**Who and why**

Builders of large model gliders need a flat digital servo that lies on its side in a thin wing and moves a flap or aileron through an arm and pushrod. They buy from specialist dealers, who stock standard arms and do repairs.

**Performance**
- Stall torque 11 kg·cm (1.08 N·m) at 8.4 V, taken as a 108 N pushrod pull on a 10 mm arm
- 0.33 N·m held continuously
- 60° in 0.12 s or less, unloaded, at 8.4 V
- Travel ±60° for pulses of 900 to 2100 µs, repeated at up to 333 Hz
- Supply 4.8 to 8.4 V, 21 W at most

**Fit**
- Existing wing frames take a body 30 mm long and 10 mm thick, with the output axis 8.6 mm from mid-length
- Three lugs on the mid-plane, 2 mm thick, with 3.2 mm holes: two 36.5 mm apart near the output end, one centred 34.3 mm below them
- At most 48 mm over the side lugs, and 50 mm from the bottom lug to the shaft's tip
- Standard 25-tooth, 5 mm servo spline with an M2.5 centre screw
- Three-way receiver plug at 2.54 mm pitch, plus in the middle, on at least 130 mm of lead
- At most 32 g with lead and plug, without arm

**Environment and service**
- Closed wing without airflow, −10 to +45 °C, some dust and damp, no rain
- A dealer can replace worn drive parts with hand tools and without soldering

**Business**
- 5,000 a year
- A premium product: torque in a thin wing sells it, and cost comes second
- We have machining, gear cutting, sheet-metal work, printing and electronics assembly in house, and suppliers for castings, mouldings, springs, heat treatment, plating and catalogue parts

# The design

**1. Loads at the arm, and the ratio they allow**

At neutral, 1.08 N·m on a 10 mm arm pulls the pushrod with 108 N. At 60° the lever is only 5 mm, so a stall there pulls 216 N. That is the bearings' worst case.

I take a coreless motor, 10 × 20 mm, with a 3.2 Ω winding: 9.1 mN·m stalled and about 21,700 rpm against the drag of the train. Through lead and bridge it gives 8.6 mN·m while cold. With 70% assumed for the greased train, and 0.12 N·m for the output's bushes, torque needs at least 1.20 / (0.0086 × 0.70) = 199:1. The speed target, 83 rpm, allows at most 21,700 / 83 = 260:1. I settle on 216:1.

**2. A motor as thick as the case**

An 8 mm motor would leave closed walls. At the same length, torque goes roughly with diameter squared, so it would give 5.8 mN·m, and only 1.06 of the 1.20 N·m even at 260:1. The 10 mm motor stays. Its 10.05 mm bore breaks through both faces of the case, so I cut a clean window 3 mm wide there, which leaves edges 0.2 mm thick. The price is an unsealed motor.

The motor stands parallel to the output, with the control board upright beside it. A board below the motor, even turned to its shorter side, would add 13.8 mm to the 46.8 mm height and pass the 50 mm limit.

**3. Five meshes folded onto two pins**

The output wheel can be 8.9 mm across at most: its 9.2 mm room leaves a 0.4 mm wall. With 21 teeth on 8 at module 0.4, that mesh gives 2.6:1. If only three meshes came before it, each would need 4.2:1 even at 199:1 in all. A 7-tooth pinion would keep a rim of only 0.2 mm round a 1.2 mm pin, so that means 34 teeth on 8, or 10.2 mm at module 0.3, more than the whole case thickness. Our finest hob is 0.3, so I use four meshes there: 7:23, 8:26, 9:25 and 9:25.

Five meshes on separate axes in a row would span about 26 mm. Motor and output are 15.45 mm apart. Two compound gears therefore turn on each of two fixed pins, and the train climbs back and forth between them: 4.5 + 5.1 + 5.85 = 15.45 mm.

**4. Small teeth under large forces**

- The last mesh carries 1.08 / 0.0042 = 257 N, and a tenth more with the friction of the bushes, so its face is 4 mm wide. The earlier faces are 2.25, 0.85, 0.45 and 0.45 mm. With 2.7, 1.45 and 0.65 mm on the last three meshes, the flanks would see up to 2,900 MPa at the pitch point in a stall, against a static limit near 2,400. Lower on the pinions even the drawn faces are too narrow (section 10).
- By estimate the worst tooth root, on the short pinion, sees 50 N / (0.85 × 0.3 mm²) × 3.5 for its form × 2.3 for its thin rim = 1,600 MPa in a stall, against a static limit near 2,100.
- Teeth have a 25° pressure angle. Pinions are shifted outward by 0.45 to 0.5 module; the 7-tooth one needs 0.375 to avoid undercut.
- Gears are case-hardened 16MnCr5, except the first wheel in brass and the soft motor pinion, whose tooth force is only about 8 N.
- Each wheel is keyed on its pinion's own teeth, turned down over the seat. A separate key would not fit in rims of 0.35 to 0.54 mm.
- The second pin is 1.5 mm. Taken as a beam 8.3 mm long, it sees about 570 N·mm, or 1,700 MPa, which hardened bearing steel stands with little in hand at best; its yield strength is to be had from the pins' maker. At 1.2 mm it would be 3,400 MPa.
- The slow gears have 0.015 mm of play on their pins and the fast ones 0.03 mm, since the train divides the fast gears' play before it reaches the arm.

**5. Bronze bushes for the output**

The upper bearing is 5 × 9 × 2.5 mm and leaves a 0.5 mm wall. The lower one is 2.5 × 7 × 2.5 mm. Pushrod and tooth force together load the upper one with about 300 N in a stall at neutral and 420 N at 60°, where the lower one takes 140 N. Ball bearings of these sizes have static ratings of only 168 and 127 N, so both are solid bronze bushes. The upper one sees 420 / (5 × 2.5) = 34 MPa, against about 120 usually allowed for such bronze at rest. The spline's grooves still run out 0.2 mm inside it, where their edges would scrape the bronze; they must end above it, within the 0.4 mm of the cover's lip. At a friction of 0.1 the two take 0.1 × (420 × 2.5 + 140 × 1.25) = 120 N·mm, a tenth more torque for the whole train.

The shaft, wheel and spline are one piece. At the spline's root, around the M2.5 thread, stall torsion is 16 × 1,080 × 4.45 / (π × (4.45⁴ − 2.5⁴)) = 69 MPa.

**6. Three tiers of aluminium**

A moulded case would suit the volume, but glass-filled nylon is about seven times less stiff than aluminium, and here thin walls set the gear centres. I mill cover, middle and cup from 6061-T6. The middle holds motor, pins and lower bush; the cover holds the upper bush and the pins' free ends. Spigots 1.9 mm high align the two. Four M1.4 × 24 screws clamp all three tiers, with 3.5 mm of engagement in the cup.

**7. Angle, control and lead**

A 5 kΩ potentiometer sits under the deck and plugs straight into the output shaft, so gear play stays out of its reading. A magnetic sensor would need a second, horizontal board below the shaft. The potentiometer has no end stops; firmware limits the travel.

The board carries a controller, a 3.3 V regulator and an H-bridge with a current shunt. The limit is trimmed on each servo near 2.3 A, so that it stalls at its rating. Motor wires run through a channel in the cup, and the sensor wires have slack for soldering outside the case. The bought 150 mm lead leaves through a rubber relief trapped in the cup's end wall.

**8. Making**

- Case tiers: milled, tumbled, anodised. All gear centres of the middle are cut in one set-up, within 0.02 mm circles; those of the cover within 0.035 mm.
- Output gear: turned, broached, splined by milling, hobbed, case-hardened, ground, plated.
- Wheels and pinions: turned, broached, hobbed; the steel ones except the motor pinion are then case-hardened, and the pinions' seats ground. The bores of the two slow pinions are honed after hardening, which could spoil their 0.015 mm of play. The compound gears' keyed seats and the wheels' bores are gauged to ±0.004 mm.
- Bushes: turned and reamed from solid phosphor bronze.
- Strain relief: moulded rubber. Insulator: die-cut polyester film.
- Control board: four layers of FR4, with all parts reflowed on one side.
- Bought: motor, potentiometer, pins, shims, screws, lead with plug.

**9. Assembly and service**

1. Press both pins into the middle; bond in the motor with its pinion from below.
2. Screw in the potentiometer, its wires already soldered.
3. Thread the lead through the relief, solder the board outside the case, set it in its slots with silicone, then solder the motor wires.
4. Slide on the cup with its insulator; press in the lower bush from above.
5. Grease and stack the four compound gears in order; add shims and output gear, its journals greased too.
6. Fit the cover with its bush and tighten the four screws.
7. Run in, measure the play at the arm, calibrate, trim the current limit.

For a gear change the dealer holds the cup on, removes four screws and lifts the cover. The motor and board are bonded and stay in.

**10. Check against the brief**

- 11 kg·cm stall: missed by calculation. Load and bushes take 1.2 of the 1.3 N·m that the cold motor gives before the limit. At 99 °C its winding has 4.2 Ω and passes 8.4 / (4.2 + 0.2) = 1.9 of the 2.3 A needed: winding and ratio must be chosen anew. At the pitch point the last flanks see 190 × √(78 N/mm × 1.95/mm) = 2,340 MPa, and the worst, two meshes earlier, 2,370 MPa, against a static limit near 2,400. Where one tooth pair carries all, lowest on the pinion, the last see 190 × √(78 × 2.70) = 2,760 MPa and the two meshes before about 2,700: all three need faces up to a third wider. The second pin is at 1,700 MPa and gets longer with them, so it must be recalculated. Pin, flanks and the motor's reserve are to be proved in repeated stalls at 60°.
- 0.33 N·m lasting: the worst steel flank is at 2,760 × √(0.33 / 1.08) = 1,530 MPa against an endurance limit near 1,500: missed until the faces are wider. The brass wheel's flanks see about 640 MPa at the pitch point, and about 1,100 in a stall, while such brass yields under contact pressures from about 550: it must be harder. Its wear is unknown; to be tested.
- Speed: met by calculation once running, 60 × 216 / (6 × 21,700) = 0.10 s against 0.12 s; the start-up is to be timed.
- Travel ±60°, pulses, 333 Hz: to be tested with the firmware.
- Supply: 8.4 V × 2.3 A = 19 W against 21 W: met, if no servo is trimmed above 2.5 A. Without the limit, a winding at −10 °C would pass 8.4 / (2.8 + 0.2) = 2.8 A, or 24 W. Operation at 4.8 V to be tested.
- Body, axis and lugs: met, 30 × 10 mm with the given holes. The strain relief stands 5 mm out of one end, which is less than the side lug above it, but the frame must leave it room. Over the lugs 42.5 of 48 mm, height 46.8 of 50 mm: met.
- Screw thread, plug and lead: met, with M2.5, 2.54 mm pitch, plus in the middle and about 140 mm of lead outside the relief against 130 mm. Spline: nominal size met; its fit in dealers' arms to be tested.
- Mass: about 30.5 g when the pieces are added up, and about 1 g more for the lead's 450 mm of wire, which makes 31.5 of the 32 g, still without the board's parts, inner wires, solder and silicone: not shown, to be weighed. Wider faces add to it, so the case must lose metal.
- Temperature, dust and damp: to be tested. With the bushes' friction the winding is estimated at 45 × 1.1² = 54 K over the air under lasting load, so 99 °C at +45 °C, which the motor's maker has yet to confirm as allowed. The windows are open, and need a seal if dust or damp harms the motor.
- Worn drive parts changed with hand tools: met for the four compound gears and the output gear, and for the upper bush if the cover is changed with it. The motor, its pinion, the pins and the lower bush are bonded or pressed in, and the potentiometer's wires are soldered, so none of these can be changed singly. We sell the middle case as a spare with all of them, board and lead fitted. It changes with the same four screws, which meets the need, but it costs more than a motor. Whether neutral and the current limit need setting again after a gear change or with a new middle case is to be tested.
- 5,000 a year and cost: not costed; machine hours and unit cost are to be worked out.

Free play at the arm is estimated at up to 1.2°, of which the bushes' running clearance gives 0.015 / 4.2 rad = 0.2°. That is a weak point for a surface that can flutter, and it depends on the honed bores of the slow gears keeping to 0.015 mm of play on their pins. Every servo's play is measured at run-in, but flutter tests have yet to set the limit for it.

That limit, the proof in repeated stalls, the gears' wider faces, a harder first wheel, the mass, the warm motor's torque and the spline's shorter grooves hold up the release.

design.py (build123d, millimetres) builds the pieces and their assembly, and ends with product, the parts list, where each made piece names the folder of its shop programs. Its other words: bodies: what moves as one, the first standing still; joins: how the copies of a body hold; joints: a tree, each at 0 in the pose drawn; couples: gears, screws, belts and cables; cables: drawn only; order: each copy with the way it comes from, and how far; show: about six seconds of the product at work; stands: false if it is held, hung or bolted down; mounted: what a wall, door or bench holds; yearly: how many are made in a year; spec: the ratings, loads, sizes and flows of such a product; drives: what moves each axis; tools: tool points with their payload; tolerances: datums, sizes and fits that matter, by piece. Part 1 of 2:

FILE: design.py
from collections import namedtuple
from functools import cache
from math import acos, cos, pi, prod, radians, sin, sqrt, tan

from build123d import *


# Case: cup, middle and cover, stacked on the bottom lug
CASE_L, CASE_W, CORNER_R = 30, 10, 1
LUG_DROP, CUP_H, MIDDLE_H, COVER_H = 5.8, 15.8, 11.4, 10.3
MIDDLE_Z = LUG_DROP + CUP_H
COVER_Z = MIDDLE_Z + MIDDLE_H
TOP_Z = COVER_Z + COVER_H
LUG_T, LUG_HOLE_D, LUG_SPAN, LUG_PITCH = 2, 3.2, 42.5, 36.5
LUG_HOLE_Z = 4  # above the cover's seam, 34.3 above the bottom lug's hole
FOOT_L, FOOT_HOLE_Z = 10, 2.7
BLEND_R, EDGE_CHAMFER = 1.1, 0.25
RECESS_L, RECESS_W, RECESS_H = 2.7, 2.5, 1.2
GROOVES, GROOVE_W, GROOVE_DEPTH, GROOVE_PITCH, LAND_W = 5, 1, 0.2, 2.1, 7.3
GROOVE_RUNOUT_R = 3  # the grooves run out on the radius of the smallest slot cutter
WINDOW_W, WINDOW_TOP_Z, WINDOW_FOOT_Z = 3, 30, 9.8  # the same window in the back face

# Screws: M1.4 x 0.3 pan heads with a cross recess
SCREW_D, SCREW_PITCH, HEAD_D, HEAD_H = 1.4, 0.3, 2.2, 0.8
SCREW_X, SCREW_Y = 13.7, 3.7
CASE_SCREW_L, SENSOR_SCREW_L, SCREW_HOLE_D, TAP_DRILL_D = 24, 3, 1.5, 1.1
CUP_THREAD_L, CUP_DRILL_L = 4.5, 6

Gear = namedtuple("Gear", "module teeth shift tip_d stub_d pilot_d", defaults=(None, None))
PRESSURE_ANGLE, TOOTH_PLAY = 25, 0.006  # with the play on the pins, 1 degree of backlash at the output at most; the bushes add 0.2
FINE, COARSE, SHIFT = 0.3, 0.4, 0.45  # modules; pinions are shifted out and wheels in
# Each wheel is keyed on its pinion's teeth, which are shortened to stub_d; pilot_d is the wheel's hole, which in steel clears their root fillets
MOTOR_PINION, WHEEL_A = Gear(FINE, 7, SHIFT, 2.88), Gear(FINE, 23, -SHIFT, 7.2)
PINION_A, WHEEL_B = Gear(FINE, 8, SHIFT, 3.2, 2.5, 2.05), Gear(FINE, 26, -SHIFT, 8.1)
PINION_BC, WHEEL_CD = Gear(FINE, 9, SHIFT, 3.5, 2.8, 2.45), Gear(FINE, 25, -SHIFT, 7.8)
PINION_D, OUTPUT_WHEEL = Gear(COARSE, 8, 0.5, 4.3, 3.4, 2.9), Gear(COARSE, 21, -0.375, 8.9)
LAST_SPREAD = 0.05  # the last pair's shifts part its axes by this much
STUB_PRESS, STUB_NOSE, NOSE_LAND, NOSE_L = 0.01, 0.1, 0.3, 0.2  # the nose is a thrust face that clears the next wheel
STUB_BAND = 0.004  # each way, on the pinion's seat and the wheel's bore
THIN_WHEEL_W, WHEEL_C_W, LAST_WHEEL_W, OUTPUT_W = 0.45, 0.85, 2.25, 4
WHEEL_GAP, END_PLAY, SHAFT_PLAY, RING_GAP = 0.15, 0.03, 0.05, 0.1
SHIM_1_D, SHIM_2_D, SHIM_T, SHIM_PLAY = 2.2, 2.5, 0.1, 0.05  # they set the end play and stay clear of the next wheel's tips
PIN_1_D, PIN_1_L, PIN_1_SEAT, PIN_2_D, PIN_2_L, PIN_2_SEAT = 1.2, 8, 1.25, 1.5, 13, 2.9
PIN_PRESS, PIN_SLIP = 0.01, 0.02  # on the diameter, in the deck and in the cover
FAST_PLAY, SLOW_PLAY = 0.03, 0.015  # gears A and B run free on the h5 pins; C and D, which set the backlash, run close
PIN_END_ROOM, PIN_CHAMFER = 0.1, 0.1
DECK_ZONE, COVER_ZONE = 0.02, 0.035  # each gear centre lies within a circle of this diameter
MOTOR_PINION_L, MOTOR_PINION_LIFT, MOTOR_PINION_PRESS, MOTOR_PINION_BAND = 1.5, 0.8, 0.015, 0.006

# Axes
OUTPUT_X = 8.6
PIN_2_X = OUTPUT_X - COARSE * (PINION_D.teeth + OUTPUT_WHEEL.teeth) / 2 - LAST_SPREAD
PIN_1_X = PIN_2_X - FINE * (PINION_BC.teeth + WHEEL_CD.teeth) / 2
MOTOR_X = PIN_1_X - FINE * (MOTOR_PINION.teeth + WHEEL_A.teeth) / 2
MESHES = [(MOTOR_PINION, WHEEL_A), (PINION_A, WHEEL_B), (PINION_BC, WHEEL_CD), (PINION_BC, WHEEL_CD), (PINION_D, OUTPUT_WHEEL)]
RATIO = prod(wheel.teeth / pinion.teeth for pinion, wheel in MESHES)
A_TURN = 180 / PINION_A.teeth  # at neutral, pinion A turns a gap toward wheel B
MOTOR_TURN = -A_TURN * WHEEL_A.teeth / MOTOR_PINION.teeth
TRAVEL = 60  # each way from neutral, for pulses of 900 to 2100 us

# Levels of the train: undersides of wheels A to D and of the output wheel
PIN_FLOOR_T = 0.3  # pin 1 stops on this floor, above the motor
PIN_1_Z = WINDOW_TOP_Z + PIN_FLOOR_T
DECK_Z = PIN_1_Z + PIN_1_SEAT
A_Z = DECK_Z + END_PLAY + STUB_NOSE
B_Z = A_Z + THIN_WHEEL_W + WHEEL_GAP
C_Z = B_Z + THIN_WHEEL_W + WHEEL_GAP
D_Z = C_Z + WHEEL_C_W + WHEEL_GAP
OUTPUT_Z = D_Z + LAST_WHEEL_W + WHEEL_GAP
SHELF_Z = B_Z - STUB_NOSE - END_PLAY
PIN_2_Z = SHELF_Z - PIN_2_SEAT
BRIDGE_Z = OUTPUT_Z + SHIM_T
CEILING_Z = OUTPUT_Z + OUTPUT_W + END_PLAY + SHIM_T
FIRST_PINION_L = C_Z - A_Z - END_PLAY
SHORT_PINION_L = D_Z - B_Z - END_PLAY
LONG_PINION_L = BRIDGE_Z - SHIM_T - END_PLAY - C_Z + STUB_NOSE
LAST_PINION_L = CEILING_Z - SHIM_T - END_PLAY - D_Z + STUB_NOSE

# Output: standard 25T servo spline of 5 mm, parallel, with 90 degree grooves and an M2.5 centre thread
SPLINE_TEETH, SPLINE_D, SPLINE_ROOT_D, SPLINE_PROUD, SPLINE_CROWN_D, SPLINE_CROWN_H = 25, 4.98, 4.45, 3.5, 3.8, 0.45
ARM_SCREW_D, ARM_SCREW_PITCH, ARM_SINK_D, LIP_HOLE_D = 2.5, 0.45, 3, 5.3
ARM_THREAD_L, ARM_DRILL_D, ARM_DRILL_L = 4, 2.05, 5.2
SHANK_D, HUB_D, JOURNAL_OVERRUN, GROOVE_OVERRUN = 3.2, 5.7, 0.3, 0.2
SOCKET_D, SOCKET_W, SOCKET_DEPTH, SOCKET_DRILL_L, SOCKET_MOUTH_D = 1.45, 1.05, 1.8, 2.4, 1.7
UPPER_BEARING = dict(bore=5.01, d=9, w=2.5)  # a solid bronze bush, the largest that the case takes
LOWER_BEARING = dict(bore=2.51, d=7, w=2.5)  # likewise
SEAT_PRESS, JOURNAL_PLAY = 0.01, 0.015  # the bushes are pressed in, and the journals run in them
UPPER_SEAT_D, LOWER_SEAT_D = (bearing["d"] - SEAT_PRESS for bearing in (UPPER_BEARING, LOWER_BEARING))
UPPER_JOURNAL_D, LOWER_JOURNAL_D = (bearing["bore"] - JOURNAL_PLAY for bearing in (UPPER_BEARING, LOWER_BEARING))
SHOULDER_Z = SHELF_Z - RING_GAP
LOWER_BEARING_Z = SHOULDER_Z - LOWER_BEARING["w"]
SHAFT_FOOT_Z = LOWER_BEARING_Z - JOURNAL_OVERRUN
HUB_Z, JOURNAL_TOP_Z, TIP_Z = CEILING_Z - SHAFT_PLAY, CEILING_Z + UPPER_BEARING["w"], TOP_Z + SPLINE_PROUD
SPLINE_FOOT_Z = JOURNAL_TOP_Z - GROOVE_OVERRUN

# Motor, 10 x 20, with its black brush cap
MOTOR_D, MOTOR_L, CAN_L, CAP_RIM_L, CAN_EDGE_R = 10, 20, 19.1, 0.6, 0.3
CAP_STEP_D, BUSH_D, BUSH_H, MOTOR_SHAFT_D, TAG_Y, TAG_L = 8.4, 3.5, 0.5, 1, 2.4, 1.4
MOTOR_BORE_D, CUP_BORE_D, BORE_MOUTH_W = 10.05, 10.1, 9  # the bores' lead-ins stop short of the windows

# Rooms in the cover
ROOM_W, OUTPUT_ROOM_D, BRIDGE_W, ROOM_R, ROOF_T = 8.7, 9.2, 3.2, 1.6, 1.2
SPIGOT_H, SPIGOT_X, REGISTER_PLAY = 1.9, 10, 0.03  # the spigots guide the cover before the pins enter it
LEAD_IN, PIN_MOUTH, PIN_MOUTH_ANGLE = 0.3, 0.2, 60

# Rooms in the middle case
FIRST_WELL_D, WELL_D, PINION_WELL_D, BEARING_WELL_D = 7.5, 8.4, 4.5, 7.7
UPPER_BAY_X, UPPER_BAY_W, UPPER_BAY_TOP_Z, LIP_H, LIP_GAP = -0.3, 7.2, 28.2, 1, 4.6

# Rooms in the cup
BAY_X0, BAY_X1, BAY_W, BAY_R0, BAY_R1, FLOOR_T = -1.1, 13.1, 8.4, 2.2, 3, 2.3
CHANNEL_W, END_WALL_T, TAG_WELL_D, TAG_FLOOR_T = 4.4, 0.8, 8.4, 1.2
FLOOR_Z, TAG_FLOOR_Z = LUG_DROP + FLOOR_T, LUG_DROP + TAG_FLOOR_T

# Potentiometer under the deck
SENSOR_D, SENSOR_H, SENSOR_PLATE_T, SENSOR_PILOT_D, SENSOR_PILOT_H = 7, 3.5, 0.5, 5, 0.8
SENSOR_SHAFT_D, SENSOR_FLATS, SENSOR_SLIT_W = 1.3, 1.07, 0.2  # its slit end springs into the socket without play
EAR_X, EAR_Y, EAR_D = -4.6, 2.2, 2.5
TERMINAL_PITCH, TERMINAL_Y, TERMINAL_L = 2, -2, 1
SLACK_Z, SLACK_SHIFT, SLACK_Y = 15.5, 2.8, -1  # its wires hang in a loop, so that the board is soldered outside the case

# Control board, upright in slots, and the film behind it
BOARD_W, BOARD_H, BOARD_T, BOARD_CORNER = 13.8, 17.6, 0.8, 2.4
BOARD_X, BOARD_Y, BOARD_Z = -0.9, 1, 6.5  # left edge, mid-plane and lower edge
SLOT_W, SLOT_PLAY, FLOOR_SLOT_X0, FLOOR_SLOT_X1 = 1, 0.1, 1, 11
FUNNEL = 1.2  # the floor slot's flared mouth catches the board however it leans
LEAD_PADS = [(11.6, 12.4 + k * 1.7) for k in (-1, 0, 1)]  # minus, plus, signal
MOTOR_PADS = [(2.0, 3.2), (2.0, 5.0)]
SENSOR_PADS = [(5.9 + k * 1.6, 15.0) for k in range(3)]  # 3.3 V, wiper, ground
FILM_W, FILM_H, FILM_T, FILM_R, FILM_LIFT = 8.6, 12, 0.2, 0.5, 0.2

# Strain relief, lead and plug
RELIEF_L, RELIEF_ROOT, RELIEF_TIP, RELIEF_EDGE_R = 5, (5.2, 5.4), (4.2, 4.7), 0.8
NECK_W, NECK_L, NECK_SQUEEZE, FLANGE_W, FLANGE_T, FLANGE_R, FLANGE_PLAY = 2.6, 1, 0.2, 4.6, 0.8, 1.1, 0.1
WIRE_D, MOTOR_WIRE_D, SENSOR_WIRE_D = 1.1, 0.6, 0.5
TUNNEL_MOUTH, TUNNEL_THROAT = (1.3, 3.5), (1, 3.3)  # the lead enters freely at the tip and is gripped at the neck
LEAD_Z = MIDDLE_Z - RELIEF_ROOT[1] / 2
PLUG_L, PLUG_W, PLUG_T, PLUG_PITCH, PLUG_KEY = 14, 7.8, 2.6, 2.54, 0.7  # JR receiver plug
LEAD_HEADING, LEAD_REACH, LEAD_LOOP_R, LEAD_BEND_R, LEAD_FALL = 61, 56, 8, 3.5, 0.4
PLUG_X, PLUG_Y, PLUG_Z = 2, 6.6, PLUG_W / 2

SCREWS = [(sx * SCREW_X, sy * SCREW_Y) for sx in (-1, 1) for sy in (-1, 1)]
EARS = [(OUTPUT_X + EAR_X, sy * EAR_Y) for sy in (-1, 1)]
PINS = [(PIN_1_X, PIN_1_D, PIN_1_Z, PIN_1_L), (PIN_2_X, PIN_2_D, PIN_2_Z, PIN_2_L)]
SPIGOTS = [(-OUTPUT_X, ROOM_W - 2 * REGISTER_PLAY), (OUTPUT_X, OUTPUT_ROOM_D - 2 * REGISTER_PLAY)]
GROOVE_LEVELS = [MIDDLE_H / 2 + (k - (GROOVES - 1) / 2) * GROOVE_PITCH for k in range(GROOVES)]
RUNOUT_X = LAND_W / 2 + sqrt(GROOVE_RUNOUT_R**2 - (GROOVE_RUNOUT_R - GROOVE_DEPTH) ** 2)
UP = (Align.CENTER, Align.CENTER, Align.MIN)
DOWN = (Align.CENTER, Align.CENTER, Align.MAX)


def polar(r, angle):
    return r * cos(angle), r * sin(angle)


def level(z):
    return Plane.XY.offset(z)


@cache
def gear_outline(gear, tip_d=None):
    """Involute teeth with rounded roots; the first tooth points along +x."""
    module, teeth, shift = gear[:3]
    angle, pitch_r = radians(PRESSURE_ANGLE), module * teeth / 2
    base_r, root_r, tip_r = pitch_r * cos(angle), pitch_r - module * (1.25 - shift), (tip_d or gear.tip_d) / 2
    thickness = module * (pi / 2 + 2 * shift * tan(angle)) - TOOTH_PLAY

    def half(r):
        roll = acos(min(1, base_r / r))
        return thickness / (2 * pitch_r) + tan(angle) - angle - tan(roll) + roll

    foot_r, mid_r, step = root_r + module / 5, (base_r + tip_r) / 2, 2 * pi / teeth
    with BuildSketch(mode=Mode.PRIVATE) as outline:
        with BuildLine():
            for centre in (k * step for k in range(teeth)):
                for side in (-1, 1):
                    foot, *flank = (polar(r, centre + side * half(r)) for r in (foot_r, base_r, mid_r, tip_r))
                    Line(foot, flank[0])
                    ThreePointArc(*flank)
                ThreePointArc(*(polar(tip_r, centre + side * half(tip_r)) for side in (-1, 0, 1)))
                ThreePointArc(foot, polar(root_r, centre + step / 2), polar(foot_r, centre + step - half(foot_r)))
        make_face()
    return outline.sketch


def bore_mouth(d, z, way):
    """The lead-in of a motor bore that opens at z, upward (1) or downward (-1)."""
    with BuildPart(mode=Mode.PRIVATE) as mouth:
        with Locations(Location((MOTOR_X, 0, z), (90 - 90 * way, 0, 0))):
            Cone(d / 2, d / 2 + LEAD_IN, LEAD_IN, align=DOWN)
            Box(CASE_L, BORE_MOUTH_W, CASE_W, mode=Mode.INTERSECT)
    return mouth.part


def pocket(x0, x1, width, r0, r1):
    """A pocket along x, with corner radius r0 at x0 and r1 at x1."""
    with BuildSketch(mode=Mode.PRIVATE) as outline:
        for x, inward, r in ((x0, 1, r0), (x1, -1, r1)):
            with Locations([(x + inward * r, y) for y in {r - width / 2, width / 2 - r}]):
                Circle(r)
            if 2 * r < width:
                with Locations((x + inward * r, 0)):
                    Rectangle(2 * r, width - 2 * r)
        with Locations(((x0 + r0 + x1 - r1) / 2, 0)):
            Rectangle(x1 - r1 - x0 - r0, width)
    return outline.sketch


def make_cover():
    """Gear cover with the two side lugs; z = 0 is its seam."""
    ceiling, bridge = CEILING_Z - COVER_Z, BRIDGE_Z - COVER_Z
    room_end = OUTPUT_X + ROOM_W / 2
    with BuildPart() as cover:
        with BuildSketch() as plan:
            RectangleRounded(CASE_L, CASE_W, CORNER_R)
            Rectangle(LUG_SPAN, LUG_T)
            fillet([v for v in plan.vertices() if abs(v.X) < LUG_SPAN / 2 - 1 and abs(v.Y) < LUG_T], BLEND_R)
        extrude(amount=COVER_H)
        with BuildSketch(level(COVER_H)):
            with GridLocations(CASE_L, CASE_W, 2, 2):
                RectangleRounded(2 * RECESS_L, 2 * RECESS_W, BLEND_R)
        extrude(amount=-RECESS_H, mode=Mode.SUBTRACT)
        chamfer(cover.faces().sort_by(Axis.Z)[-1].edges(), EDGE_CHAMFER)
        with BuildSketch(Plane.XZ):
            with Locations([(sx * LUG_PITCH / 2, LUG_HOLE_Z) for sx in (-1, 1)]):
                Circle(LUG_HOLE_D / 2)
        extrude(amount=LUG_T, both=True, mode=Mode.SUBTRACT)
        with Locations(SCREWS):
            Cylinder(SCREW_HOLE_D / 2, COVER_H, align=UP, mode=Mode.SUBTRACT)
        # Gear room, parted by the bridge that holds pin 1
        with BuildSketch():
            SlotOverall(2 * room_end, ROOM_W)
        extrude(amount=bridge, mode=Mode.SUBTRACT)
        extrude(pocket(PIN_1_X + BRIDGE_W / 2, room_end, ROOM_W, ROOM_R, ROOM_W / 2), ceiling, mode=Mode.SUBTRACT)
        extrude(pocket(-room_end, PIN_1_X - BRIDGE_W / 2, ROOM_W, ROOM_W / 2, ROOM_R), COVER_H - ROOF_T, mode=Mode.SUBTRACT)
        for (x, d, foot, length), mouth in zip(PINS, (bridge, ceiling)):
            hole_r = (d + PIN_SLIP) / 2
            with Locations((x, 0, mouth)):
                Cylinder(hole_r, foot + length + PIN_END_ROOM - COVER_Z - mouth, align=UP, mode=Mode.SUBTRACT)
                Cone(hole_r + PIN_MOUTH, hole_r, PIN_MOUTH / tan(radians(PIN_MOUTH_ANGLE / 2)), align=UP, mode=Mode.SUBTRACT)
        # Bearing seat under a lip; the output wheel's room leads the bearing to it
        with Locations((OUTPUT_X, 0, ceiling)):
            Cylinder(OUTPUT_ROOM_D / 2, ceiling, align=DOWN, mode=Mode.SUBTRACT)
            Cone(OUTPUT_ROOM_D / 2, UPPER_SEAT_D / 2, (OUTPUT_ROOM_D - UPPER_SEAT_D) / 2, align=UP, mode=Mode.SUBTRACT)
            Cylinder(UPPER_SEAT_D / 2, UPPER_BEARING["w"], align=UP, mode=Mode.SUBTRACT)
            Cylinder(LIP_HOLE_D / 2, COVER_H, align=UP, mode=Mode.SUBTRACT)
    return cover.part


def make_middle():
    """Grooved middle case with the gear deck; z = 0 is its lower seam."""
    shelf, motor_top = SHELF_Z - MIDDLE_Z, WINDOW_TOP_Z - MIDDLE_Z
    with BuildPart() as middle:
        with BuildSketch():
            RectangleRounded(CASE_L, CASE_W, CORNER_R)
        extrude(amount=MIDDLE_H)
        # Cooling grooves; all but the top one stop at the land beside the window
        for z in GROOVE_LEVELS:
            with BuildSketch(level(z)):
                RectangleRounded(CASE_L + 2, CASE_W + 2, CORNER_R + 1)
                RectangleRounded(CASE_L - 2 * GROOVE_DEPTH, CASE_W - 2 * GROOVE_DEPTH, CORNER_R - GROOVE_DEPTH, mode=Mode.SUBTRACT)
                if z < GROOVE_LEVELS[-1]:
                    with Locations((MOTOR_X, 0)):
                        Rectangle(2 * RUNOUT_X, 2 * CASE_W, mode=Mode.SUBTRACT)
                        with GridLocations(2 * RUNOUT_X, CASE_W + 2 * (GROOVE_RUNOUT_R - GROOVE_DEPTH), 2, 2):
                            Circle(GROOVE_RUNOUT_R)
            extrude(amount=GROOVE_W / 2, both=True, mode=Mode.SUBTRACT)
        # Spigots that locate the cover, and lips that locate the cup
        for x, d in SPIGOTS:
            with Locations((x, 0, MIDDLE_H)):
                Cylinder(d / 2, SPIGOT_H, align=UP)
        extrude(pocket(BAY_X0 + REGISTER_PLAY, BAY_X1 - REGISTER_PLAY, BAY_W - 2 * REGISTER_PLAY, BAY_R0 - REGISTER_PLAY, BAY_R1 - REGISTER_PLAY), -LIP_H)
        for end in (0, -1):
            chamfer(middle.faces().filter_by(Plane.XY).group_by(Axis.Z)[end].edges(), LEAD_IN)
        with Locations((0, 0, MIDDLE_H)):
            Box(2 * SPIGOT_X, CASE_W, SPIGOT_H, align=UP, mode=Mode.SUBTRACT)
        Box(CASE_L, LIP_GAP, LIP_H, align=DOWN, mode=Mode.SUBTRACT)
        # Motor bore with its windows and the hole that centres the front bush
        with Locations((MOTOR_X, 0)):
            Cylinder(MOTOR_BORE_D / 2, motor_top, align=UP, mode=Mode.SUBTRACT)
            Box(WINDOW_W, 2 * CASE_W, motor_top, align=UP, mode=Mode.SUBTRACT)
            Cylinder(BUSH_D / 2, MIDDLE_H, align=UP, mode=Mode.SUBTRACT)
        add(bore_mouth(MOTOR_BORE_D, 0, -1), mode=Mode.SUBTRACT)
        # Sensor bay, board slot and sensor threads
        with BuildSketch(level(-LIP_H)):
            add(pocket(UPPER_BAY_X, OUTPUT_X + UPPER_BAY_W / 2, UPPER_BAY_W, ROOM_R, UPPER_BAY_W / 2))
        extrude(amount=UPPER_BAY_TOP_Z - MIDDLE_Z + LIP_H, mode=Mode.SUBTRACT)
        with BuildSketch():
            with Locations((BOARD_X + BOARD_W / 2, BOARD_Y)):
                SlotCenterToCenter(BOARD_W - 2 * SLOT_PLAY, SLOT_W)
        extrude(amount=BOARD_Z + BOARD_H + SLOT_PLAY - MIDDLE_Z, mode=Mode.SUBTRACT)
        with Locations([(x, y, UPPER_BAY_TOP_Z - MIDDLE_Z) for x, y in EARS]):
            Cylinder(SCREW_D / 2, MIDDLE_H, align=UP, mode=Mode.SUBTRACT)
        # Wells for the first wheels, pin holes and the lower bearing's seat
        with BuildSketch(level(shelf)):
            with Locations(((PIN_1_X + PIN_2_X) / 2, 0)):
                SlotCenterToCenter(PIN_2_X - PIN_1_X, WELL_D)
            with Locations((OUTPUT_X, 0)):
                Circle(BEARING_WELL_D / 2)
        extrude(amount=MIDDLE_H, mode=Mode.SUBTRACT)
        for x, d, z in (
            (PIN_1_X, FIRST_WELL_D, DECK_Z),
            (MOTOR_X, PINION_WELL_D, DECK_Z),
            (PIN_1_X, PIN_1_D - PIN_PRESS, PIN_1_Z),
            (PIN_2_X, PIN_2_D - PIN_PRESS, PIN_2_Z),
            (OUTPUT_X, LOWER_SEAT_D, LOWER_BEARING_Z),
            (OUTPUT_X, SENSOR_PILOT_D, UPPER_BAY_TOP_Z),
        ):
            with Locations((x, 0, z - MIDDLE_Z)):
                Cylinder(d / 2, MIDDLE_H, align=UP, mode=Mode.SUBTRACT)
        for x, d, z, size in (
            (PIN_1_X, PIN_1_D - PIN_PRESS, DECK_Z, PIN_CHAMFER),
            (PIN_2_X, PIN_2_D - PIN_PRESS, SHELF_Z, PIN_CHAMFER),
            (OUTPUT_X, LOWER_SEAT_D, SHELF_Z, LEAD_IN),
        ):
            with Locations((x, 0, z - MIDDLE_Z)):
                Cone(d / 2, d / 2 + size, size, align=DOWN, mode=Mode.SUBTRACT)
        with Locations(SCREWS):
            Cylinder(SCREW_HOLE_D / 2, MIDDLE_H, align=UP, mode=Mode.SUBTRACT)
    return middle.part


def make_cup():
    """Lower cup with the bottom lug; z = 0 is the lug's foot."""
    wall_x = CASE_L / 2 - NECK_L
    with BuildPart() as cup:
        with BuildSketch(level(LUG_DROP)):
            RectangleRounded(CASE_L, CASE_W, CORNER_R)
        extrude(amount=CUP_H)
        chamfer(cup.faces().sort_by(Axis.Z)[0].edges(), EDGE_CHAMFER)
        Box(FOOT_L, LUG_T, LUG_DROP, align=UP)
        with BuildSketch(Plane.XZ):
            with Locations((0, FOOT_HOLE_Z)):
                Circle(LUG_HOLE_D / 2)
        extrude(amount=LUG_T, both=True, mode=Mode.SUBTRACT)
        with Locations((MOTOR_X, 0, WINDOW_FOOT_Z)):
            Cylinder(CUP_BORE_D / 2, CUP_H, align=UP, mode=Mode.SUBTRACT)
            Box(WINDOW_W, 2 * CASE_W, CUP_H, align=UP, mode=Mode.SUBTRACT)
        add(bore_mouth(CUP_BORE_D, MIDDLE_Z, 1), mode=Mode.SUBTRACT)
        # Board bay, the well under the motor's tags and the wire channel between them
        with BuildSketch(level(FLOOR_Z)):
            add(pocket(BAY_X0, BAY_X1, BAY_W, BAY_R0, BAY_R1))
            add(pocket(END_WALL_T - CASE_L / 2, OUTPUT_X, CHANNEL_W, CHANNEL_W / 2, CHANNEL_W / 2))
        extrude(amount=CUP_H, mode=Mode.SUBTRACT)
        with Locations((MOTOR_X, 0, TAG_FLOOR_Z)):
            Cylinder(TAG_WELL_D / 2, CUP_H, align=UP, mode=Mode.SUBTRACT)
        # Slot for the board's lower edge, with its flared mouth
        for z, depth, flare in ((BOARD_Z - SLOT_PLAY, FLOOR_T, 0), (FLOOR_Z - FUNNEL, FUNNEL, 45)):
            with BuildSketch(level(z)):
                with Locations(((FLOOR_SLOT_X0 + FLOOR_SLOT_X1) / 2, BOARD_Y)):
                    SlotCenterToCenter(FLOOR_SLOT_X1 - FLOOR_SLOT_X0, SLOT_W)
            extrude(amount=depth, taper=-flare, mode=Mode.SUBTRACT)
        # Notch and recess that trap the strain relief
        with BuildSketch(level(MIDDLE_Z)):
            add(pocket(OUTPUT_X, wall_x, FLANGE_W + 2 * FLANGE_PLAY, FLANGE_R, FLANGE_R))
            with Locations((CASE_L / 2, 0)):
                Rectangle(4 * NECK_L, NECK_W)
        extrude(amount=-RELIEF_ROOT[1], mode=Mode.SUBTRACT)
        with BuildSketch(Plane.YZ.offset(OUTPUT_X)):
            Polygon((-NECK_W / 2 - LEAD_IN, MIDDLE_Z), (0, MIDDLE_Z - NECK_W / 2 - LEAD_IN), (NECK_W / 2 + LEAD_IN, MIDDLE_Z), align=None)
        extrude(amount=CASE_L / 2, mode=Mode.SUBTRACT)
        # Threads for the case screws
        with Locations([(x, y, MIDDLE_Z) for x, y in SCREWS]):
            Cylinder(SCREW_D / 2, CUP_THREAD_L, align=DOWN, mode=Mode.SUBTRACT)
            Cylinder(TAP_DRILL_D / 2, CUP_DRILL_L, align=DOWN, mode=Mode.SUBTRACT)
    return cup.part


def make_output_gear():
    """Output shaft with its wheel and spline; z = 0 is the underside of the wheel."""
    foot, shoulder, hub, journal, top = (z - OUTPUT_Z for z in (SHAFT_FOOT_Z, SHOULDER_Z, HUB_Z, JOURNAL_TOP_Z, TIP_Z))
    with BuildPart() as gear:
        # Wheel, shank, hub and the two journals
        extrude(gear_outline(OUTPUT_WHEEL), OUTPUT_W)
        for d, z0, z1 in ((LOWER_JOURNAL_D, foot, shoulder), (SHANK_D, shoulder, 0), (HUB_D, OUTPUT_W, hub), (UPPER_JOURNAL_D, hub, journal), (SPLINE_D, journal, top)):
            with Locations((0, 0, z0)):
                Cylinder(d / 2, z1 - z0, align=UP)
        chamfer(gear.edges().sort_by(Axis.Z)[0], JOURNAL_OVERRUN)
        # Crown and grooves of the spline
        with BuildSketch(Plane.XZ):
            Polygon((SPLINE_CROWN_D / 2, top), (SPLINE_D - SPLINE_CROWN_D / 2, top - 2 * SPLINE_CROWN_H), (SPLINE_D, top), align=None)
        revolve(axis=Axis.Z, mode=Mode.SUBTRACT)
        with BuildSketch(level(SPLINE_FOOT_Z - OUTPUT_Z)):
            with PolarLocations(SPLINE_ROOT_D / 2, SPLINE_TEETH):
                Rectangle(SPLINE_D - SPLINE_ROOT_D, SPLINE_D - SPLINE_ROOT_D, rotation=-45, align=Align.MIN)
        extrude(amount=TIP_Z - SPLINE_FOOT_Z, mode=Mode.SUBTRACT)
        with Locations((0, 0, top)):
            CounterSinkHole(ARM_SCREW_D / 2, ARM_SINK_D / 2, ARM_THREAD_L, 90)
            Cylinder(ARM_DRILL_D / 2, ARM_DRILL_L, align=DOWN, mode=Mode.SUBTRACT)
        # Socket for the sensor's flatted shaft, with its lead-in and chip room
        extrude(sensor_socket(foot), SOCKET_DEPTH, mode=Mode.SUBTRACT)
        with Locations(Location((0, 0, foot), (180, 0, 0))):
            CounterSinkHole(SOCKET_W / 2, SOCKET_MOUTH_D / 2, SOCKET_DRILL_L, 90)
    return gear.part


def sensor_socket(z):
    with BuildSketch(level(z), mode=Mode.PRIVATE) as socket:
        Circle(SOCKET_D / 2)
        Rectangle(SOCKET_W, SOCKET_D, mode=Mode.INTERSECT)
    return socket.sketch


def wheel(gear, width, keys):
    """A wheel whose bore is broached to the shortened teeth of its pinion."""
    with BuildPart() as part:
        with BuildSketch():
            add(gear_outline(gear))
            add(gear_outline(keys, keys.stub_d), mode=Mode.SUBTRACT)
            Circle(keys.pilot_d / 2, mode=Mode.SUBTRACT)
        extrude(amount=width)
    return part.part


def pinion(gear, length, seat, pin_d, play):
    """A pinion with its teeth turned down over the wheel's seat; z = 0 is that end, which goes on the pin first."""
    stub_r, bore_r, shoulder = (gear.stub_d + STUB_PRESS) / 2, (pin_d + play) / 2, STUB_NOSE + seat
    with BuildPart() as part:
        extrude(gear_outline(gear), length)
        with BuildSketch(Plane.XZ):
            Polygon((pin_d / 2 + NOSE_LAND, 0), (gear.tip_d, 0), (gear.tip_d, shoulder), (stub_r, shoulder), (stub_r, NOSE_L), align=None)
        revolve(axis=Axis.Z, mode=Mode.SUBTRACT)
        Cylinder(bore_r, length, align=UP, mode=Mode.SUBTRACT)
        Cone(bore_r + PIN_CHAMFER, bore_r, PIN_CHAMFER, align=UP, mode=Mode.SUBTRACT)
    return part.part


def make_brass_wheel():
    return wheel(WHEEL_A, THIN_WHEEL_W, PINION_A)


def make_second_wheel():
    return wheel(WHEEL_B, THIN_WHEEL_W, PINION_BC)


def make_steel_wheel():
    return wheel(WHEEL_CD, WHEEL_C_W, PINION_BC)


def make_last_wheel():
    return wheel(WHEEL_CD, LAST_WHEEL_W, PINION_D)


def make_first_pinion():
    return pinion(PINION_A, FIRST_PINION_L, THIN_WHEEL_W, PIN_1_D, FAST_PLAY)


def make_short_pinion():
    return pinion(PINION_BC, SHORT_PINION_L, THIN_WHEEL_W, PIN_2_D, FAST_PLAY)


def make_long_pinion():
    return pinion(PINION_BC, LONG_PINION_L, WHEEL_C_W, PIN_1_D, SLOW_PLAY)


def make_last_pinion():
    return pinion(PINION_D, LAST_PINION_L, LAST_WHEEL_W, PIN_2_D, SLOW_PLAY)


def make_motor_pinion():
    bore_r = (MOTOR_SHAFT_D - MOTOR_PINION_PRESS) / 2
    with BuildPart() as part:
        extrude(gear_outline(MOTOR_PINION), MOTOR_PINION_L)
        Cylinder(bore_r, MOTOR_PINION_L, align=UP, mode=Mode.SUBTRACT)
        Cone(bore_r + PIN_CHAMFER, bore_r, PIN_CHAMFER, align=UP, mode=Mode.SUBTRACT)
    return part.part


def tunnel():
    """The lead's way through the strain relief, narrowing from the tip to the flange."""
    with BuildPart(mode=Mode.PRIVATE) as way:
        for x, (width, height) in ((-NECK_L - FLANGE_T, TUNNEL_THROAT), (RELIEF_L, TUNNEL_MOUTH)):
            with BuildSketch(Plane.YZ.offset(x)):
                SlotOverall(height, width, rotation=90)
        loft(ruled=True)
    return way.part


def make_strain_relief():
    """Rubber nozzle along x; the origin is on the lead's centre line in the case's end face."""
    height = RELIEF_ROOT[1]
    with BuildPart() as relief:
        for x, size in ((0, RELIEF_ROOT), (RELIEF_L, RELIEF_TIP)):
            with BuildSketch(Plane.YZ.offset(x)):
                RectangleRounded(*size, RELIEF_EDGE_R)
        loft(ruled=True)
        fillet(relief.faces().sort_by(Axis.X)[-1].edges(), RELIEF_EDGE_R / 2)
        # Neck, which the notch squeezes onto the lead, and the flange behind the wall
        with BuildSketch():
            add(pocket(-RELIEF_L, -NECK_L, FLANGE_W, FLANGE_R, FLANGE_R))
            split(bisect_by=Plane.YZ.offset(-NECK_L - FLANGE_T))
            with Locations((-NECK_L, 0)):
                Rectangle(NECK_L, NECK_W + NECK_SQUEEZE, align=(Align.MIN, Align.CENTER))
        extrude(amount=height / 2, both=True)
        add(tunnel(), mode=Mode.SUBTRACT)
    return relief.part


def board_corners():
    c = BOARD_CORNER
    return [(c, 0), (BOARD_W - c, 0), (BOARD_W, c), (BOARD_W, BOARD_H), (0, BOARD_H), (0, c)]


def make_board():
    with BuildPart() as board:
        with BuildSketch():
            Polygon(*board_corners(), align=None)
        extrude(amount=BOARD_T)
    return board.part


def make_insulator():
    with BuildPart() as film:
        with BuildSketch():
            RectangleRounded(FILM_W, FILM_H, FILM_R)
        extrude(amount=FILM_T)
    return film.part


def make_motor_can():
    """z = 0 is the motor's front face."""
    with BuildPart() as can:
        Cylinder(MOTOR_D / 2, CAN_L, align=DOWN)
        fillet(can.edges().sort_by(Axis.Z)[-1], CAN_EDGE_R)
        Cylinder(BUSH_D / 2 - 0.01, BUSH_H, align=UP)
        Cylinder(MOTOR_SHAFT_D / 2 + 0.02, 2 * MOTOR_L, mode=Mode.SUBTRACT)
    return can.part


def make_brush_cap():
    with BuildPart() as cap:
        with Locations((0, 0, -CAN_L)):
            Cylinder(MOTOR_D / 2, CAP_RIM_L, align=DOWN)
            Cylinder(CAP_STEP_D / 2, MOTOR_L - CAN_L, align=DOWN)
        with Locations([(0, sy * TAG_Y, -MOTOR_L) for sy in (-1, 1)]):
            Box(1, 0.2, TAG_L, align=DOWN)
    return cap.part


def make_motor_rotor():
    with BuildPart() as rotor:
        with Locations((0, 0, END_PLAY - CAN_L)):
            Cylinder(MOTOR_SHAFT_D / 2, CAN_L - END_PLAY + MOTOR_PINION_LIFT + MOTOR_PINION_L, align=UP)
        chamfer(rotor.edges().sort_by(Axis.Z)[-1], PIN_CHAMFER)
    return rotor.part


def make_sensor_body():
    """z = 0 is the face that bears on the deck."""
    ears = [(EAR_X, sy * EAR_Y) for sy in (-1, 1)]
    with BuildPart() as body:
        Cylinder(SENSOR_D / 2, SENSOR_H, align=DOWN)
        with BuildSketch():
            with Locations((EAR_X / 2 - EAR_D / 4, 0)):
                RectangleRounded(EAR_D / 2 - EAR_X, 2 * EAR_Y + EAR_D, EAR_D / 2)
            with Locations(ears):
                Circle(SCREW_HOLE_D / 2, mode=Mode.SUBTRACT)
        extrude(amount=-SENSOR_PLATE_T)
        Cylinder(SENSOR_PILOT_D / 2 - 0.02, SENSOR_PILOT_H, align=UP)
        chamfer(body.edges().sort_by(Axis.Z)[-1], LEAD_IN)
        with Locations((0, 0, SENSOR_PILOT_H)):
            Cylinder(SENSOR_SHAFT_D / 2 + 0.02, SENSOR_H, align=DOWN, mode=Mode.SUBTRACT)
        with Locations([(k * TERMINAL_PITCH, TERMINAL_Y, -SENSOR_H) for k in (-1, 0, 1)]):
            Box(0.7, 0.2, TERMINAL_L, align=DOWN)
    return body.part


def make_sensor_shaft():
    flats, top = SHAFT_FOOT_Z - UPPER_BAY_TOP_Z - 0.1, SHAFT_FOOT_Z - UPPER_BAY_TOP_Z + SOCKET_DEPTH - 0.2
    with BuildPart() as shaft:
        with Locations((0, 0, top)):
            Cylinder(SENSOR_SHAFT_D / 2, top + SENSOR_H - SENSOR_PILOT_H - END_PLAY, align=DOWN)
        chamfer(shaft.edges().sort_by(Axis.Z)[-1], 0.15)
        with BuildSketch(level(flats)):
            Circle(SENSOR_SHAFT_D)
            Rectangle(SENSOR_FLATS, SENSOR_D, mode=Mode.SUBTRACT)
            Rectangle(SENSOR_SLIT_W, SENSOR_D)
        extrude(amount=SENSOR_H, mode=Mode.SUBTRACT)
    return shaft.part


def ring(bore, d, width):
    with BuildPart() as part:
        Cylinder(d / 2, width, align=UP)
        Hole(bore / 2)
        chamfer(part.edges().filter_by(GeomType.CIRCLE), 0.08)
    return part.part


def make_upper_bush():
    return ring(UPPER_BEARING["bore"], UPPER_BEARING["d"], UPPER_BEARING["w"])


def make_lower_bush():
    return ring(LOWER_BEARING["bore"], LOWER_BEARING["d"], LOWER_BEARING["w"])


def make_pin(d, length):
    with BuildPart() as pin:
        Cylinder(d / 2, length, align=UP)
        chamfer(pin.edges().filter_by(GeomType.CIRCLE), PIN_CHAMFER)
    return pin.part


def make_shim(pin_d, d):
    with BuildPart() as shim:
        Cylinder(d / 2, SHIM_T, align=DOWN)
        Hole((pin_d + SHIM_PLAY) / 2)
    return shim.part


def make_screw(length):
    with BuildPart() as screw:
        Cylinder(HEAD_D / 2, HEAD_H, align=UP)
        fillet(screw.edges().sort_by(Axis.Z)[-1], 0.35)
        Cylinder(SCREW_D / 2, length, align=DOWN)
        chamfer(screw.edges().sort_by(Axis.Z)[0], 0.15)
        for plane in (Plane.XZ, Plane.YZ):
            with BuildSketch(plane):
                Polygon((-0.7, HEAD_H), (-0.25, 0.15), (0.25, 0.15), (0.7, HEAD_H), align=None)
            extrude(amount=0.16, both=True, mode=Mode.SUBTRACT)
    return screw.part


def make_plug():
    """Three-way socket housing along x, keyed by two bevels; the wires enter at x = 0."""
    with BuildPart() as plug:
        Box(PLUG_L, PLUG_W, PLUG_T, align=(Align.MIN, Align.CENTER, Align.MIN))
        chamfer(plug.edges().filter_by(Axis.X).group_by(Axis.Z)[-1], PLUG_KEY)
        for y in (-PLUG_PITCH, 0, PLUG_PITCH):
            with Locations((PLUG_L, y, PLUG_T / 2)):
                Box(PLUG_L, 0.9, 0.9, mode=Mode.SUBTRACT)
            with Locations((0, y, PLUG_T / 2)):
                Box(4, 1.4, 1.4, mode=Mode.SUBTRACT)
            with Locations((PLUG_L / 2, y * 0.9, PLUG_T)):
                Box(4, 1.2, 0.6, mode=Mode.SUBTRACT)
    return plug.part


def behind(reach, aside, z):
    """A point behind the case, along and to the right of the lead's heading."""
    heading = radians(LEAD_HEADING)
    return Vector(*polar(reach, heading), z) + Vector(*polar(aside, heading - pi / 2), 0)


def on_board(pad, wire_d):
    return [BOARD_X + pad[0], BOARD_Y - BOARD_T / 2 - wire_d / 2, BOARD_Z + pad[1]]


def wire(d, colour, *way):
    return {"d": d, "finish": colour + " plastic", "through": [["case", list(point), list(heading)] for point, heading in way]}


def lead_wire(k, colour):
    """Core k (-1, 0, 1) of the lead: from its pad through the relief, round the back and down to the plug."""
    z, low, tip = LEAD_Z + k * WIRE_D, (k + 1.5) * WIRE_D, CASE_L / 2 + RELIEF_L
    flat, contact = PLUG_Z + k * WIRE_D, PLUG_Z + k * PLUG_PITCH
    out, right = behind(1, 0, 0), behind(0, 1, 0)
    return wire(
        WIRE_D, colour,
        (on_board(LEAD_PADS[k + 1], WIRE_D), (1, 0, 0)),
        ((CASE_L / 2 - NECK_L - FLANGE_T / 2, 0, z), (1, 0, 0)),
        ((tip, 0, z), (1, 0, 0)),
        ((tip + LEAD_BEND_R, LEAD_BEND_R, z - 1), (0, 1, -LEAD_FALL)),
        ((tip + LEAD_BEND_R / 2, 3 * LEAD_BEND_R, z - 4), (-0.3, 1, -LEAD_FALL)),
        (behind(LEAD_REACH * 0.65, LEAD_LOOP_R, low + 5), out + Vector(0, 0, -LEAD_FALL)),
        (behind(LEAD_REACH, LEAD_LOOP_R, low), out),
        (behind(LEAD_REACH + LEAD_LOOP_R, 0, low), -right),
        (behind(LEAD_REACH, -LEAD_LOOP_R, low), -out),
        ((PLUG_X - 2 * LEAD_BEND_R, PLUG_Y + LEAD_BEND_R + 1, flat), (0, -1, 0)),
        ((PLUG_X - LEAD_BEND_R + 1, PLUG_Y, (flat + contact) / 2), (1, 0, k * 0.25)),
        ((PLUG_X + 1, PLUG_Y, contact), (1, 0, 0)),
    )


def motor_wire(k, colour):
    """Wire k (0, 1) from a motor tag through the cup's channel to its pad."""
    side, tag_z = 1 - 2 * k, WINDOW_TOP_Z - MOTOR_L - TAG_L + MOTOR_WIRE_D / 2
    return wire(
        MOTOR_WIRE_D, colour,
        ((MOTOR_X, side * (TAG_Y - 0.1 - MOTOR_WIRE_D / 2), tag_z), (1, 0, 0)),
        ((MOTOR_X + MOTOR_D / 2 - 0.5, -k, tag_z + k * 0.3), (1, 0, k * 0.5)),
        (on_board(MOTOR_PADS[k], MOTOR_WIRE_D), (1, 0, k * 0.3)),
    )


def sensor_wire(k, colour):
    """Wire k (0, 1, 2) from a terminal of the potentiometer, through a loop of slack, to its pad."""
    x, y = OUTPUT_X + (k - 1) * TERMINAL_PITCH, TERMINAL_Y - 0.1 - SENSOR_WIRE_D / 2
    down, up, pad = Vector(x, y, SLACK_Z), Vector(x - SLACK_SHIFT, SLACK_Y, SLACK_Z), on_board(SENSOR_PADS[k], SENSOR_WIRE_D)
    return wire(
        SENSOR_WIRE_D, colour,
        ((x, y, UPPER_BAY_TOP_Z - SENSOR_H - TERMINAL_L / 2), (0, 0, -1)),
        (down, (0, 0, -1)),
        ((down + up) / 2 - Vector(0, 0, (up - down).length / 2), up - down),
        (up, (0, 0, 1)),
        ((pad[0], SLACK_Y, pad[2] - 2), (0, 0, 1)),
        (pad, (0, 1, 0.4)),
    )

if __name__ == "__main__":
    case_screw, sensor_screw = make_screw(CASE_SCREW_L), make_screw(SENSOR_SCREW_L)
    at_motor, at_sensor = Location((MOTOR_X, 0, WINDOW_TOP_Z)), Location((OUTPUT_X, 0, UPPER_BAY_TOP_Z))
    at_upper, at_lower = Location((OUTPUT_X, 0, CEILING_Z)), Location((OUTPUT_X, 0, LOWER_BEARING_Z))
    film_x = (BAY_X0 + BAY_R0 + BAY_X1 - BAY_R1) / 2
    assembly = Compound(children=[
        Location((0, 0, MIDDLE_Z)) * make_middle(),  # Middle case-1
        Location((0, 0, COVER_Z)) * make_cover(),  # Gear cover-1
        Location((0, 0, 0)) * make_cup(),  # Cup-1
        *[Location((x, y, TOP_Z - RECESS_H)) * case_screw for x, y in SCREWS],  # Case screw
        at_motor * make_motor_can(),  # Motor can-1
        at_motor * make_brush_cap(),  # Motor brush cap-1
        at_motor * make_motor_rotor(),  # Motor rotor-1
        Location((MOTOR_X, 0, WINDOW_TOP_Z + MOTOR_PINION_LIFT), (0, 0, MOTOR_TURN)) * make_motor_pinion(),  # Motor pinion-1
        Location((PIN_1_X, 0, PIN_1_Z)) * make_pin(PIN_1_D, PIN_1_L),  # Short pin-1
        Location((PIN_2_X, 0, PIN_2_Z)) * make_pin(PIN_2_D, PIN_2_L),  # Long pin-1
        Location((PIN_1_X, 0, A_Z), (0, 0, A_TURN)) * make_brass_wheel(),  # Brass wheel-1
        Location((PIN_1_X, 0, A_Z - STUB_NOSE), (0, 0, A_TURN)) * make_first_pinion(),  # First pinion-1
        Location((PIN_2_X, 0, B_Z)) * make_second_wheel(),  # Second wheel-1
        Location((PIN_2_X, 0, B_Z - STUB_NOSE)) * make_short_pinion(),  # Short pinion-1
        Location((PIN_1_X, 0, C_Z)) * make_steel_wheel(),  # Steel wheel-1
        Location((PIN_1_X, 0, C_Z - STUB_NOSE)) * make_long_pinion(),  # Long pinion-1
        Location((PIN_2_X, 0, D_Z)) * make_last_wheel(),  # Last wheel-1
        Location((PIN_2_X, 0, D_Z - STUB_NOSE)) * make_last_pinion(),  # Last pinion-1
        Location((PIN_1_X, 0, BRIDGE_Z)) * make_shim(PIN_1_D, SHIM_1_D),  # Small shim-1
        Location((PIN_2_X, 0, CEILING_Z)) * make_shim(PIN_2_D, SHIM_2_D),  # Shim-1
        Location((OUTPUT_X, 0, OUTPUT_Z)) * make_output_gear(),  # Output gear-1
        at_upper * make_upper_bush(),  # Upper bush-1
        at_lower * make_lower_bush(),  # Lower bush-1
        at_sensor * make_sensor_body(),  # Potentiometer body-1
        at_sensor * make_sensor_shaft(),  # Potentiometer shaft-1
        *[Location((x, y, UPPER_BAY_TOP_Z - SENSOR_PLATE_T), (180, 0, 0)) * sensor_screw for x, y in EARS],  # Sensor screw
        Location((BOARD_X, BOARD_Y + BOARD_T / 2, BOARD_Z), (90, 0, 0)) * make_board(),  # Control board-1
        Location((film_x, BAY_W / 2, FLOOR_Z + FILM_LIFT + FILM_H / 2), (90, 0, 0)) * make_insulator(),  # Insulator-1
        Location((CASE_L / 2, 0, LEAD_Z)) * make_strain_relief(),  # Strain relief-1
        Location((PLUG_X, PLUG_Y - PLUG_T / 2, PLUG_Z), (-90, 0, 0)) * make_plug(),  # Plug-1
    ])

CASE_METAL, GEAR_STEEL = "aluminium 6061-T6", "case-hardening steel 16MnCr5"
# The motor is ordered with a 3.2 Ohm winding, between the two catalogue windings of its size
MOTOR = "coreless DC motor 10 x 20, 8.4 V, 3.2 Ohm, 22500 rpm, 9.1 mN m and 2.6 A at stall, ground 1 mm shaft"
SENSOR = "servo potentiometer 5 kOhm, 7 mm, endless, slit flatted shaft"
GREASE = "lithium grease NLGI 1 with PTFE, 0.1 g"  # on every tooth, pin, journal and thrust face
ABOVE, BELOW = [0, 0, 1], [0, 0, -1]
STALL_TORQUE, LASTING_TORQUE, RUNNING_RPM, ARM_R = 1.08, 0.33, 21700, 10


def bought_screw(length):
    thread = {"male": True, "d": SCREW_D, "pitch": SCREW_PITCH, "from": [0, 0, 0], "to": [0, 0, -length]}
    return {"bought": f"miniature pan head screw M1.4 x {length}, head {HEAD_D} x {HEAD_H}, cross recess, with locking patch", "material": "steel", "finish": "nickel", "threads": [thread]}


def female(d, pitch, points, z0, z1):
    return [{"male": False, "d": d, "pitch": pitch, "from": [x, y, z0], "to": [x, y, z1]} for x, y in points]


def spindle(name, x, z):
    return {"name": name, "type": "hinge", "on": "case", "moves": name, "at": [x, 0, z], "axis": ABOVE}


def bought_pin(d, length):
    return {"bought": f"hardened and ground gear pin {d} h5 x {length}", "material": "bearing steel 100Cr6", "finish": "steel"}


def bought_shim(pin_d, d):
    return {"bought": f"shim washer {pin_d + SHIM_PLAY:.2f} x {d} x {SHIM_T}, hardened", "material": "spring steel", "finish": "steel"}


def mesh(follows, drive, pinion_copy, wheel_copy, pinion_gear, wheel_gear):
    return {"follows": follows, "drive": drive, "ratio": -wheel_gear.teeth / pinion_gear.teeth, "between": [pinion_copy, wheel_copy]}


def compound_gear(name, wheel_copy, pinion_copy):
    return {"group": name, "steps": [{"put": [pinion_copy]}, {"put": [wheel_copy], "from": BELOW, "travel": 3}]}


def gear_centres(z0, zone, play, bores):
    """Places the bores (x, z, diameter) of the case piece that stands at z0, from the upper seam and its two registers."""
    seam, (left_x, left_d), (right_x, right_d) = COVER_Z - z0, *SPIGOTS
    registers = [[x, 0, seam + SPIGOT_H / 2] for x in (right_x + right_d / 2 + play, left_x - left_d / 2 - play)]
    return {"datums": [[0, (ROOM_W + CASE_W) / 4, seam], *registers],
            "features": [{"at": [x, 0, z - z0], "d": d, "position": zone} for x, z, d in bores]}


def stub_seat(d):
    return {"features": [{"at": [0, 0, THIN_WHEEL_W - STUB_NOSE], "d": d, "size": [-STUB_BAND, STUB_BAND]}]}


def greased(put, travel):
    return {"put": [put], "from": ABOVE, "travel": travel, "grease": GREASE}


product = {
    "name": "Slim digital wing servo, 11 kg cm",
    "yearly": 5000,
    "pieces": {
        "Gear cover": {"folder": "gear_cover", "material": CASE_METAL, "finish": "#1b1b1d anodised aluminium"},
        "Middle case": {"folder": "middle_case", "material": CASE_METAL, "finish": "#e62a3c anodised aluminium",
                        "threads": female(SCREW_D, SCREW_PITCH, EARS, UPPER_BAY_TOP_Z - MIDDLE_Z, SHELF_Z - MIDDLE_Z)},
        "Cup": {"folder": "cup", "material": CASE_METAL, "finish": "#1b1b1d anodised aluminium",
                "threads": female(SCREW_D, SCREW_PITCH, SCREWS, MIDDLE_Z, MIDDLE_Z - CUP_THREAD_L)},
        "Output gear": {"folder": "output_gear", "material": GEAR_STEEL, "finish": "nickel",
                        "threads": female(ARM_SCREW_D, ARM_SCREW_PITCH, [(0, 0)], TIP_Z - OUTPUT_Z, TIP_Z - OUTPUT_Z - ARM_THREAD_L)},
        "Last pinion": {"folder": "last_pinion", "material": GEAR_STEEL, "finish": "steel"},
        "Last wheel": {"folder": "last_wheel", "material": GEAR_STEEL, "finish": "steel"},
        "Long pinion": {"folder": "long_pinion", "material": GEAR_STEEL, "finish": "steel"},
        "Short pinion": {"folder": "short_pinion", "material": GEAR_STEEL, "finish": "steel"},
        "Steel wheel": {"folder": "steel_wheel", "material": GEAR_STEEL, "finish": "steel"},
        "Second wheel": {"folder": "second_wheel", "material": GEAR_STEEL, "finish": "steel"},
        "First pinion": {"folder": "first_pinion", "material": GEAR_STEEL, "finish": "steel"},
        "Brass wheel": {"folder": "brass_wheel", "material": "brass C360", "finish": "brass"},
        "Motor pinion": {"folder": "motor_pinion", "material": GEAR_STEEL, "finish": "steel"},
        "Strain relief": {"folder": "strain_relief", "material": "rubber NBR", "finish": "black rubber"},
        "Control board": {"folder": "control_board", "material": "FR4", "finish": "green"},
        "Insulator": {"folder": "insulator", "material": "PET", "finish": "#d08a1e plastic"},
        "Upper bush": {"folder": "upper_bush", "material": "phosphor bronze", "finish": "brass"},
        "Lower bush": {"folder": "lower_bush", "material": "phosphor bronze", "finish": "brass"},
        "Motor can": {"bought": MOTOR, "material": "steel", "finish": "nickel", "grams": 7.07},
        "Motor brush cap": {"bought": MOTOR, "material": "PBT-GF30", "finish": "black plastic", "grams": 0.3},
        "Motor rotor": {"bought": MOTOR, "material": "steel", "finish": "steel", "grams": 0.13},
        "Potentiometer body": {"bought": SENSOR, "material": "PBT-GF30", "finish": "black plastic", "grams": 0.35},
        "Potentiometer shaft": {"bought": SENSOR, "material": "phosphor bronze", "finish": "brass", "grams": 0.05},
        "Short pin": bought_pin(PIN_1_D, PIN_1_L),
        "Long pin": bought_pin(PIN_2_D, PIN_2_L),
        "Small shim": bought_shim(PIN_1_D, SHIM_1_D),
        "Shim": bought_shim(PIN_2_D, SHIM_2_D),
        "Case screw": bought_screw(CASE_SCREW_L),
        "Sensor screw": bought_screw(SENSOR_SCREW_L),
        "Plug": {"bought": "JR servo plug, 3-way, 2.54 mm, 3 A, crimped on its 150 mm lead of 26 AWG", "material": "PA6", "finish": "black plastic", "grams": 0.5},
    },
    "bodies": {
        "case": ["Middle case-1"],
        "output": ["Output gear-1", "Potentiometer shaft-1"],
        "gear D": ["Last wheel-1", "Last pinion-1"],
        "gear C": ["Steel wheel-1", "Long pinion-1"],
        "gear B": ["Second wheel-1", "Short pinion-1"],
        "gear A": ["Brass wheel-1", "First pinion-1"],
        "motor": ["Motor rotor-1", "Motor pinion-1"],
    },
    "joins": [
        ["Motor pinion-1", "Motor rotor-1", "press"],
        # Each wheel is keyed and stands on a shoulder; retaining compound backs up its light press
        ["Brass wheel-1", "First pinion-1", "press"],
        ["Second wheel-1", "Short pinion-1", "press"],
        ["Steel wheel-1", "Long pinion-1", "press"],
        ["Last wheel-1", "Last pinion-1", "press"],
        ["Short pin-1", "Middle case-1", "press"],
        ["Long pin-1", "Middle case-1", "press"],
        ["Upper bush-1", "Gear cover-1", "press"],
        ["Lower bush-1", "Middle case-1", "press"],
        ["Motor can-1", "Middle case-1", "glue"],
        ["Control board-1", "Middle case-1", "glue"],  # silicone in the two upper slots, which cures once the cup is on
        ["Insulator-1", "Cup-1", "glue"],
    ],
    "joints": [
        {**spindle("output", OUTPUT_X, CEILING_Z), "range": [-TRAVEL, TRAVEL]},
        spindle("gear D", PIN_2_X, D_Z),
        spindle("gear C", PIN_1_X, C_Z),
        spindle("gear B", PIN_2_X, B_Z),
        spindle("gear A", PIN_1_X, A_Z),
        spindle("motor", MOTOR_X, WINDOW_TOP_Z),
    ],
    "couples": [
        mesh("gear D", "output", "Last pinion-1", "Output gear-1", PINION_D, OUTPUT_WHEEL),
        mesh("gear C", "gear D", "Long pinion-1", "Last wheel-1", PINION_BC, WHEEL_CD),
        mesh("gear B", "gear C", "Short pinion-1", "Steel wheel-1", PINION_BC, WHEEL_CD),
        mesh("gear A", "gear B", "First pinion-1", "Second wheel-1", PINION_A, WHEEL_B),
        mesh("motor", "gear A", "Motor pinion-1", "Brass wheel-1", MOTOR_PINION, WHEEL_A),
    ],
    # Through lead, bridge and shunt the motor can draw 2.5 A: 8.6 mN m x 216 x 0.70 for five greased meshes and their pins = 1.3 N m,
    # of which the output's bushes take up to 0.12 N m.
    # The current limit is trimmed on each servo, near 2.3 A, so that it stalls at the rated 11 kg cm and no higher.
    # Against the drag of the train the motor runs at 21700 rpm: 0.10 s for 60 degrees.
    # The lasting torque takes 0.72 A and 1.8 W in the winding, which then stands about 54 K over the air.
    "drives": [{"joint": "output", "by": ["Motor can-1", "Motor rotor-1"], "rated": LASTING_TORQUE, "peak": STALL_TORQUE, "speed": round(RUNNING_RPM * 6 / RATIO), "brake": False}],
    # The 11 kg are the pull of a pushrod on a 10 mm arm at stall, not a weight that the shaft carries
    "tools": [{"on": "Output gear-1", "at": [OUTPUT_X, 0, TIP_Z], "payload_kg": 11}],
    # Rails: 4.8 to 8.4 V, 2.5 A at most, from the receiver through the plug and the red and brown cores to J1;
    #        3.3 V, 10 mA, from the regulator U2, for the controller U1 and the potentiometer.
    # Motor: H-bridge Q1 to Q4 (5 A), through J2 and the red and black wires in the cup's channel. Each switch has its own line,
    #        so the bridge drives, freewheels and brakes; shunt R10 limits the current pulse by pulse, in a reversal too.
    # Potentiometer: J3, three wires, wiper to the controller's converter. Demand: orange core, J1, to its timer.
    # There is no brake, fan, fuse or stop button: the drive stops when the receiver's supply is cut.
    # The controller's firmware limits the travel, and cuts back the motor by its measured current and the chip's temperature.
    "cables": [
        lead_wire(-1, "brown"), lead_wire(0, "red"), lead_wire(1, "orange"),
        motor_wire(0, "red"), motor_wire(1, "black"),
        sensor_wire(0, "red"), sensor_wire(1, "yellow"), sensor_wire(2, "black"),
    ],
